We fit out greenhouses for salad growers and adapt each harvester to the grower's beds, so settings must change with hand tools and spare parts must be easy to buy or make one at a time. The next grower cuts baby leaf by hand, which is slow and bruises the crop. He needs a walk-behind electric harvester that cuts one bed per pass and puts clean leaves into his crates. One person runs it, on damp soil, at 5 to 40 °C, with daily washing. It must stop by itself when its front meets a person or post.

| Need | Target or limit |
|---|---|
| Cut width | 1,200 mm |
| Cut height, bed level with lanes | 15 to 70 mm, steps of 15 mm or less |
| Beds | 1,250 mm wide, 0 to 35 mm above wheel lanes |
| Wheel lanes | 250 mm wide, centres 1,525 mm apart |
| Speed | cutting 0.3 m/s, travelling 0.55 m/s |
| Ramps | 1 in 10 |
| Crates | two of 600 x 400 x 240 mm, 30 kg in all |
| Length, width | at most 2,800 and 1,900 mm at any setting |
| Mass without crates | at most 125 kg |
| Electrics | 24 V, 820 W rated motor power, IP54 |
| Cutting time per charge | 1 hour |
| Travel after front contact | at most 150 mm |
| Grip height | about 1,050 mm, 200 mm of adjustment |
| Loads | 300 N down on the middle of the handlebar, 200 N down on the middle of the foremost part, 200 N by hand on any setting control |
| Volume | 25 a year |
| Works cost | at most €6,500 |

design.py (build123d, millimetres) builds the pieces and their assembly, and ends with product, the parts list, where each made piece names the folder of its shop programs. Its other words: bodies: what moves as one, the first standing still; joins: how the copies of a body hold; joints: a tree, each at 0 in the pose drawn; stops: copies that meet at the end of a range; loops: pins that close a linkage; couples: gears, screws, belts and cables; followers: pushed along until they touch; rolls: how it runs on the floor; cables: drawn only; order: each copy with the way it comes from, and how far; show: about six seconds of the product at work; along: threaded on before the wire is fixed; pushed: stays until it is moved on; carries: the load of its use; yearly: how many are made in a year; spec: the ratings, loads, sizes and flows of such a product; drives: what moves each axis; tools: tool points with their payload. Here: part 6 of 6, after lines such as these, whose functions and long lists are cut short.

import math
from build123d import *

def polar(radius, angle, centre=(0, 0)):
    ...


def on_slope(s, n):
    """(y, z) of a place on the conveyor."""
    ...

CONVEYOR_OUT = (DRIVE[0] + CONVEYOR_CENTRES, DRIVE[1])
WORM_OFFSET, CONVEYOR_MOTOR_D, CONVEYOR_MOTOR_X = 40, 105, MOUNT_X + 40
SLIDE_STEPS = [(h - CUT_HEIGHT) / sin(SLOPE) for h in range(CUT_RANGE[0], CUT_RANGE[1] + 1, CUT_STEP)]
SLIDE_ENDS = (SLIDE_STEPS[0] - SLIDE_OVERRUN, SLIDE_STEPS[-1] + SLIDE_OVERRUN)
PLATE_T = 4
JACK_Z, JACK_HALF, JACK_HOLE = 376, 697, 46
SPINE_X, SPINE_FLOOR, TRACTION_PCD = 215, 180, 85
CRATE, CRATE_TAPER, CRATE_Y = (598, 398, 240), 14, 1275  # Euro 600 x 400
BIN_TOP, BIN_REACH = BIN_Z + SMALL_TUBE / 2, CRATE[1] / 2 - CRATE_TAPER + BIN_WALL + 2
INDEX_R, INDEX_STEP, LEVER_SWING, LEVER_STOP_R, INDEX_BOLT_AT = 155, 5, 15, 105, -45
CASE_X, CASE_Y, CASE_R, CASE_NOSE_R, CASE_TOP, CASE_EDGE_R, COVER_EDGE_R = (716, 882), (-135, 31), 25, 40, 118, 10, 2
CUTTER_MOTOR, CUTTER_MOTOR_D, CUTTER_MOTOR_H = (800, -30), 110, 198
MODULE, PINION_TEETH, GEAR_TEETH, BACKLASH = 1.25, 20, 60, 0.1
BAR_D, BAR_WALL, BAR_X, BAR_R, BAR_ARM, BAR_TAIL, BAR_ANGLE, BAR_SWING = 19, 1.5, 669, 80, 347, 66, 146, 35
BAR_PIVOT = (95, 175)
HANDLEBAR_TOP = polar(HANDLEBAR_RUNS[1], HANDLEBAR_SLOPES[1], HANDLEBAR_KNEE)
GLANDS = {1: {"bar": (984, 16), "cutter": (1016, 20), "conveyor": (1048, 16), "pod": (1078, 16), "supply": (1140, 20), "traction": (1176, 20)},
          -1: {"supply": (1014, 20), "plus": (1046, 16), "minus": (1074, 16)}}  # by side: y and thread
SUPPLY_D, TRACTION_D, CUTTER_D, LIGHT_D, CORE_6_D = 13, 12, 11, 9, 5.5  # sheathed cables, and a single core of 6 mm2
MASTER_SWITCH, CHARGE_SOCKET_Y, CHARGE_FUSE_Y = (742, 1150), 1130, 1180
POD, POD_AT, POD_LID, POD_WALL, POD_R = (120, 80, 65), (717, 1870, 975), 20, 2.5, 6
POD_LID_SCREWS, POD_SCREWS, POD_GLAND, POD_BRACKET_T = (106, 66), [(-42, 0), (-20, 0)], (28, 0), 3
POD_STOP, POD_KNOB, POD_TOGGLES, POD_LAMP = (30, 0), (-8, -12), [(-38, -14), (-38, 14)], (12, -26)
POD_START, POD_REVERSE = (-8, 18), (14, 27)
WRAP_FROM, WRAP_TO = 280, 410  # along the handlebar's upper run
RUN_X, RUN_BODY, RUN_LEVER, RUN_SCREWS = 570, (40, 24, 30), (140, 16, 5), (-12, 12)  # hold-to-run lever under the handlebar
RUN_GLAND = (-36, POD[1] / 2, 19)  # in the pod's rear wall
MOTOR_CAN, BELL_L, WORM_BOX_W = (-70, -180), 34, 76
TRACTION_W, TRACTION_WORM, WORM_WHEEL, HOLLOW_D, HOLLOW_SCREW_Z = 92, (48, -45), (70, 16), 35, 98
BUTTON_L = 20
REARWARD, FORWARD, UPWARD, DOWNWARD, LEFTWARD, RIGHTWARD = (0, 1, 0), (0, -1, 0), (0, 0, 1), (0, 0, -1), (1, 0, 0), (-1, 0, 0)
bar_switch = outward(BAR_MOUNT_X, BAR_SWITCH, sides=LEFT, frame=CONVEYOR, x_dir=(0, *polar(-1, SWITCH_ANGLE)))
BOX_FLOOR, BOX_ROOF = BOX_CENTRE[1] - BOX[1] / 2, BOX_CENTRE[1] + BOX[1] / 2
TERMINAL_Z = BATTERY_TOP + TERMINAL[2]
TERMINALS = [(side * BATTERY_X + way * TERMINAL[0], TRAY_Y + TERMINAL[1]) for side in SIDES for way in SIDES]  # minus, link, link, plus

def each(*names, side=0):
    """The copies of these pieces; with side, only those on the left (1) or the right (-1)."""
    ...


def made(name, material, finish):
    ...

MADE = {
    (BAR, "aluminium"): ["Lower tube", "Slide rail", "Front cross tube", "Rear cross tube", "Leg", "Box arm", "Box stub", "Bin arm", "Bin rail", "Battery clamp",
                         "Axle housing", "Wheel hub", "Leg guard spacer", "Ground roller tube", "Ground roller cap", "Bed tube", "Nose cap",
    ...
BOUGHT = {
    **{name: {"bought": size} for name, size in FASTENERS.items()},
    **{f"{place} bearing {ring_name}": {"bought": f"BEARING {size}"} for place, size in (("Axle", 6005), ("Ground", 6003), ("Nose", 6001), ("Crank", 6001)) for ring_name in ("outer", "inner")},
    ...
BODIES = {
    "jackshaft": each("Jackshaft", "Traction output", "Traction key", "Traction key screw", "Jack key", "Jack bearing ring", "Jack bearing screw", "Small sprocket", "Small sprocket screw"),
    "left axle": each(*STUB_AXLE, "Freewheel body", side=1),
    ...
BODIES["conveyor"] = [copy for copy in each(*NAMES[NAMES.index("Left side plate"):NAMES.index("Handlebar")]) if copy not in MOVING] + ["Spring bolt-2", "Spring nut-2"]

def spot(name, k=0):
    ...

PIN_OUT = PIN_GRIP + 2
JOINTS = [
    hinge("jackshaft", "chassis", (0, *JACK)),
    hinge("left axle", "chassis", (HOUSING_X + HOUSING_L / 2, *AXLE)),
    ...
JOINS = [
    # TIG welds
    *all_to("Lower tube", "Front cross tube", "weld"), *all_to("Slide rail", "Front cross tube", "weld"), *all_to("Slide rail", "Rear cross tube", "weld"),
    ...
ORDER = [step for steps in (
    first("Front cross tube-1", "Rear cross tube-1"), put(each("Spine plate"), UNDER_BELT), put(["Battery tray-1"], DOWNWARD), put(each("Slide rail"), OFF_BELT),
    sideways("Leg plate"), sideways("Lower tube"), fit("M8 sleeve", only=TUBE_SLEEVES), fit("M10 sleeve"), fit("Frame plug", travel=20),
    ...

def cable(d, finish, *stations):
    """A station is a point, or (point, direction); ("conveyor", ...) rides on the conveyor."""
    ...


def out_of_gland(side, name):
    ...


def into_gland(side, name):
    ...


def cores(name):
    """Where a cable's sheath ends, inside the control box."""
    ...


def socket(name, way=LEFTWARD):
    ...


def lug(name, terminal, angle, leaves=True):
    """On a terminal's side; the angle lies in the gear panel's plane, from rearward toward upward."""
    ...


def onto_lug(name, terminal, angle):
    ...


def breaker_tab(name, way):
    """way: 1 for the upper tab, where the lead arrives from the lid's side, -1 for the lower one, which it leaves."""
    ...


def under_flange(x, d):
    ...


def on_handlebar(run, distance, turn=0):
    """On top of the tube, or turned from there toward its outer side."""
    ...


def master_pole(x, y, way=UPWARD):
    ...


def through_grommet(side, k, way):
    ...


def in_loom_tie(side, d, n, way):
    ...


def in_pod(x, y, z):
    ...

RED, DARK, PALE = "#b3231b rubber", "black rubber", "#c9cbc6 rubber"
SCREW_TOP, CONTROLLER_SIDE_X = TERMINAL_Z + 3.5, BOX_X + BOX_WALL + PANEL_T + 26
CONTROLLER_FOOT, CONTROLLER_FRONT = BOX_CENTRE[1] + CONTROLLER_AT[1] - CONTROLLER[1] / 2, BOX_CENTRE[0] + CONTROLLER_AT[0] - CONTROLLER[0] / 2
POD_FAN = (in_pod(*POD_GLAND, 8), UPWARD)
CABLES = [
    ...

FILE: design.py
    cable(CORE_6_D, RED, ((TERMINALS[3][0], TERMINALS[3][1] + 42.5, TERMINAL_Z + 23), REARWARD), (-166, 891, 440), *through_grommet(-1, 0, RIGHTWARD), (-341, 998, 488),
          (-418, 1022, 540), in_loom_tie(-1, CORE_6_D, 10, RIGHTWARD), (-583, 1036, 565), (-669, 1060, 601), (-734, 1050, 680), *into_gland(-1, "plus"), (-729, 1115, 857),
          master_pole(12, 10)),
    cable(CORE_6_D, DARK, ((*TERMINALS[0], SCREW_TOP), UPWARD), (165, 798, 411), (20, 918, 456), *through_grommet(-1, 1, RIGHTWARD), (-351, 1013, 486), (-421, 1017, 530),
          in_loom_tie(-1, CORE_6_D, 3, RIGHTWARD), (-575, 1044, 558), (-669, 1069, 599), (-733, 1074, 680), *into_gland(-1, "minus"), (-751, 1124, 853), master_pole(-12, 10)),
    cable(SUPPLY_D, DARK, master_pole(0, -24, DOWNWARD), *out_of_gland(-1, "supply"), (-728, 1026, 659), (-676, 1038, 595), (-595, 1047, 537),
          in_loom_tie(-1, SUPPLY_D, -8, LEFTWARD), (-373, 1046, 510), *through_grommet(-1, 2, LEFTWARD), *through_grommet(1, 2, LEFTWARD), (352, 1045, 513),
          in_loom_tie(1, SUPPLY_D, 7, LEFTWARD), (607, 1041, 568), (673, 1061, 591), (739, 1121, 667), *into_gland(1, "supply")),
    cable(3, RED, master_pole(12, 24, DOWNWARD), ((-MASTER_SWITCH[0], CHARGE_FUSE_Y, BOX_FLOOR + 32), DOWNWARD)),
    cable(3, RED, ((-MASTER_SWITCH[0], CHARGE_FUSE_Y - 6, BOX_FLOOR + 28), FORWARD), (-742, 1145, 817), ((-MASTER_SWITCH[0], CHARGE_SOCKET_Y + 4, BOX_FLOOR + 26), DOWNWARD)),
    cable(3, DARK, master_pole(-12, 24, DOWNWARD), (-760, 1150, 860), ((-MASTER_SWITCH[0], CHARGE_SOCKET_Y - 4, BOX_FLOOR + 26), DOWNWARD)),
    # in the control box
    cable(CORE_6_D, RED, cores("supply"), onto_lug("Main contactor", "in", 0)),
    cable(CORE_6_D, DARK, cores("supply"), onto_lug("Minus post", "stud", -115)),
    cable(CORE_6_D, RED, lug("Main contactor", "out", 24), onto_lug("Controller", "plus", 204)),
    cable(CORE_6_D, DARK, lug("Minus post", "stud", 88), onto_lug("Controller", "minus", -92)),
    cable(4.5, RED, lug("Main contactor", "out", -15), (757, 1116, 842), (781, 1165, 834), breaker_tab("Cutter breaker", 1)),
    cable(4.5, RED, breaker_tab("Cutter breaker", -1), (786, 1172, 811), (786, 1090, 850), (772, 1034, 855), onto_lug("Cutter relay", "make", 60)),
    cable(3.5, RED, socket("J4"), (768, 1062, 888), (788, 1130, 880), (784, 1180, 868), breaker_tab("Conveyor breaker", 1)),
    cable(3.5, RED, breaker_tab("Conveyor breaker", -1), (788, 1178, 847), (797, 1115, 838), (768, 1060, 832), out_of_gland(1, "conveyor")[0]),
    cable(3.5, DARK, socket("J4"), (765, 1039, 853), out_of_gland(1, "conveyor")[0]),
    cable(4.5, RED, cores("cutter"), onto_lug("Cutter relay", "common", -94)),
    cable(4.5, DARK, cores("cutter"), (768, 1046, 814), (769, 1107, 814), onto_lug("Minus post", "stud", 180)),
    cable(3.5, RED, lug("Cutter relay", "break", 134), onto_lug("Brake resistor", "in", -46)),
    cable(3.5, DARK, lug("Brake resistor", "out", -30), (760, 1011, 806), (778, 1070, 818), (766, 1118, 829), onto_lug("Minus post", "stud", 135)),
    cable(3.5, RED, socket("J1"), (749, 1085, 929), (758, 1093, 886), onto_lug("Main contactor", "out", 90)),
    cable(2.5, RED, socket("J1"), (752, 1092, 932), (766, 1109, 873), onto_lug("Main contactor", "in", 55)),
    cable(3.5, DARK, socket("J1"), (758, 1099, 940), (772, 1154, 889), (760, 1164, 843), onto_lug("Minus post", "stud", 45)),
    cable(4, DARK, socket("J3"), (760, 1031, 883), (763, 1054, 856), onto_lug("Main contactor", "coil", 160)),
    cable(4, DARK, socket("J3"), (748, 1020, 883), (758, 1031, 857), onto_lug("Cutter relay", "coil", 70)),
    cable(4.5, DARK, socket("J7"), ((CONTROLLER_SIDE_X + 7, CONTROLLER_FRONT, 918), REARWARD)),
    # motors and bar switch
    cable(TRACTION_D, DARK, ((CONTROLLER_SIDE_X, GLANDS[1]["traction"][0], CONTROLLER_FOOT), DOWNWARD), *out_of_gland(1, "traction"), (737, 1154, 659), (672, 1086, 587),
          (586, 1048, 549), in_loom_tie(1, TRACTION_D, -7, RIGHTWARD), (392, 1021, 491), (390, 929, 417), (378, 836, 356),
          ((SPINE_X + PLATE_T + TRACTION_WORM[0] + 45, 800, JACK_Z + TRACTION_WORM[1]), RIGHTWARD)),
    cable(CUTTER_D, DARK, *out_of_gland(1, "cutter"), (744, 951, 632), (723, 882, 664), ("conveyor", (648, 902, 792)), *under_flange(627, CUTTER_D),
          ("conveyor", (632, 179, 385)), ("conveyor", (667, 125, 338)), ("conveyor", (718, 55, 303)),
          ("conveyor", (*polar(CUTTER_MOTOR_D / 2 + 10, 135, CUTTER_MOTOR), CASE_TOP + CUTTER_MOTOR_H - 20), (1, -1, 0))),
    cable(5, DARK, socket("J6"), (752, 986, 870), *out_of_gland(1, "bar"), (744, 940, 689), (718, 887, 729), ("conveyor", (656, 878, 788)), *under_flange(637, 5),
          ("conveyor", (624, 118, 314)), ("conveyor", tuple((bar_switch[0] * Pos(9, -3.15, -21)).position), tuple(bar_switch[0].y_axis.direction))),
    cable(LIGHT_D, PALE, *out_of_gland(1, "conveyor"), (755, 1058, 630), (771, 1124, 524), ("conveyor", (776, 1299, 557)),
          ("conveyor", (CONVEYOR_MOTOR_X, CONVEYOR_OUT[0] + WORM_OFFSET - CONVEYOR_MOTOR_D / 2, CONVEYOR_OUT[1] + MOTOR_CAN[1] - 14), REARWARD)),
    # switch box on the handlebar
    cable(LIGHT_D, DARK, socket("J5"), (765, 1068, 854), *out_of_gland(1, "pod"), (747, 1093, 652), (730, 1174, 618), on_handlebar(0, 280), on_handlebar(0, 470),
          on_handlebar(1, 24), on_handlebar(1, 60), on_handlebar(1, 130, 25)[0], on_handlebar(1, 210, 65)[0], on_handlebar(1, WRAP_FROM, 90), on_handlebar(1, WRAP_TO, 90), (737, 1861, 911),
          (in_pod(*POD_GLAND, -30), UPWARD), POD_FAN),
    cable(2.5, DARK, POD_FAN, (in_pod(*POD_STOP, POD[2] - 32), UPWARD)),
    # hold-to-run lever, in series with the stop button
    cable(5, DARK, ((RUN_X + RUN_BODY[0] / 2, HANDLEBAR_TOP[0], HANDLEBAR_TOP[1] - 20), LEFTWARD), (646, 2003, 1018),
          (in_pod(RUN_GLAND[0], 68, RUN_GLAND[2]), FORWARD), (in_pod(RUN_GLAND[0], 30, RUN_GLAND[2]), FORWARD)),
    cable(2.5, DARK, (in_pod(RUN_GLAND[0], 30, RUN_GLAND[2]), FORWARD), in_pod(-5, 22, 11), in_pod(28, 20, 13), (in_pod(36, 3, POD[2] - 32), UPWARD)),
    *[cable(2.5, DARK, POD_FAN, (in_pod(5, y / 2, 22), RIGHTWARD), (in_pod(x + 9, y, POD[2] - POD_WALL - 24), UPWARD)) for x, y in POD_TOGGLES],
    *[cable(2.5, DARK, POD_FAN, (in_pod(*point, POD[2] - depth), UPWARD)) for point, depth in ((POD_KNOB, POD_WALL + 12), (POD_START, BUTTON_L), (POD_REVERSE, BUTTON_L), (POD_LAMP, 18))],
]

product = {
    "name": "Greenhouse baby leaf harvester",
    "yearly": 25,
    "pieces": {**{name: entry for (material, finish), names in MADE.items() for piece in names for name, entry in made(piece, material, finish).items()}, **BOUGHT},
    "bodies": {"chassis": ["Front cross tube-1"], **BODIES},
    "joins": JOINS,
    "joints": JOINTS,
    "stops": [
        *[{"joint": "height", "at": end, "between": ["Slide shoe-2", bolt]} for end, bolt in zip(SLIDE_ENDS, each("Slide stop bolt", side=1))],
        *[{"joint": "levers", "at": end, "between": ["Lever stop screw-1", "Index plate-1"]} for end in (0, LEVER_SWING)],
        {"joint": "safety bar", "at": 0, "between": ["Safety bar-1", "Bar peg-1"]},
        {"joint": "safety bar", "at": BAR_SWING, "between": ["Safety bar-1", "Bar peg-2"]},
    ],
    "loops": [{"between": [f"{layer} rod", f"{layer} blade"], "at": spot("Blade pin", k), "axis": list(UPWARD)} for k, layer in enumerate(("upper", "lower"))],
    "couples": [
        {"follows": "left axle", "drive": "jackshaft", "between": ["Wheel sprocket-1", "Small sprocket-1"], "belt": "Drop chain-1"},
        {"follows": "right axle", "drive": "jackshaft", "between": ["Wheel sprocket-2", "Small sprocket-2"], "belt": "Drop chain-2"},
        {"follows": "drive roller", "drive": "conveyor output", "between": ["Conveyor sprocket-1", "Conveyor sprocket-2"], "belt": "Conveyor chain-1"},
        {"follows": "nose roller", "drive": "drive roller", "between": ["Nose tube-1", "Lagging-1"], "belt": "Belt-1"},
        {"follows": "crank", "drive": "cutter rotor", "ratio": -PINION_TEETH / GEAR_TEETH, "between": ["Crank gear-1", "Pinion-1"]},
    ],
    "followers": [{"joint": "bar switch", "between": ["Bar switch lever-1", "Bar cam-1"], "pushed": True}],

    "rolls": {"along": list(FORWARD), "wheels": [["right axle", "Tyre-2"], ["left axle", "Tyre-1"], ["ground roller", "Ground roller tube-1"]], "driven_by": "right axle"},
    # Wheels 0.64 m/s and 365 N, 800 N at peak; belt 23 m/min and 220 N; blades 33 cuts a second, and 350 N on the two together. The motors' ratings are estimates.
    "drives": [
        {"joint": "jackshaft", "by": ["Traction gearmotor-1", "Traction output-1"], "rated": 25, "peak": 55, "speed": 540, "brake": True},
        {"joint": "conveyor output", "by": ["Conveyor gearbox-1", "Conveyor output-1"], "rated": 9, "peak": 29, "speed": 540},
        {"joint": "cutter rotor", "by": ["Cutter motor-1", "Cutter rotor-1"], "rated": 1.1, "peak": 5.4, "speed": 18000},
    ],
    "tools": [{"on": "Bin rail-1", "at": [0, CRATE_Y, BIN_TOP + CRATE[2] / 2], "payload_kg": 30}],  # the crop in both crates, on both rails
    "carries": [{"on": each("Bin rail"), "newtons": 300}],
    "cables": CABLES,
    "order": ORDER,
    "show": [
        {"move": {"left height pin": PIN_OUT, "right height pin": PIN_OUT}, "seconds": 0.4},
        {"move": {"height": SLIDE_STEPS[1]}, "seconds": 1},
        {"move": {"left height pin": 0, "right height pin": 0}, "seconds": 0.4},
        {"move": {"jackshaft": -180}, "seconds": 0.6},
        {"move": {"jackshaft": 720, "conveyor output": 1440, "cutter rotor": 10800}, "seconds": 4, "steady": True},
        {"move": {"safety bar": BAR_SWING}, "seconds": 0.4},
    ],
    "spec": {"size": [1700, 2380, None], "grams": 98000, "volts": 24, "watts": 820, "ip": 54,
             "loads": [{"on": "Handlebar-1", "newtons": 300, "way": list(DOWNWARD), "at": [0, *HANDLEBAR_TOP]},
                       {"on": "Safety bar-1", "newtons": 200, "way": list(DOWNWARD), "at": [0, *polar(BAR_ARM, BAR_ANGLE, on_slope(*BAR_PIVOT))]},
                       {"joint": "levers", "newtons": 200}]},
}
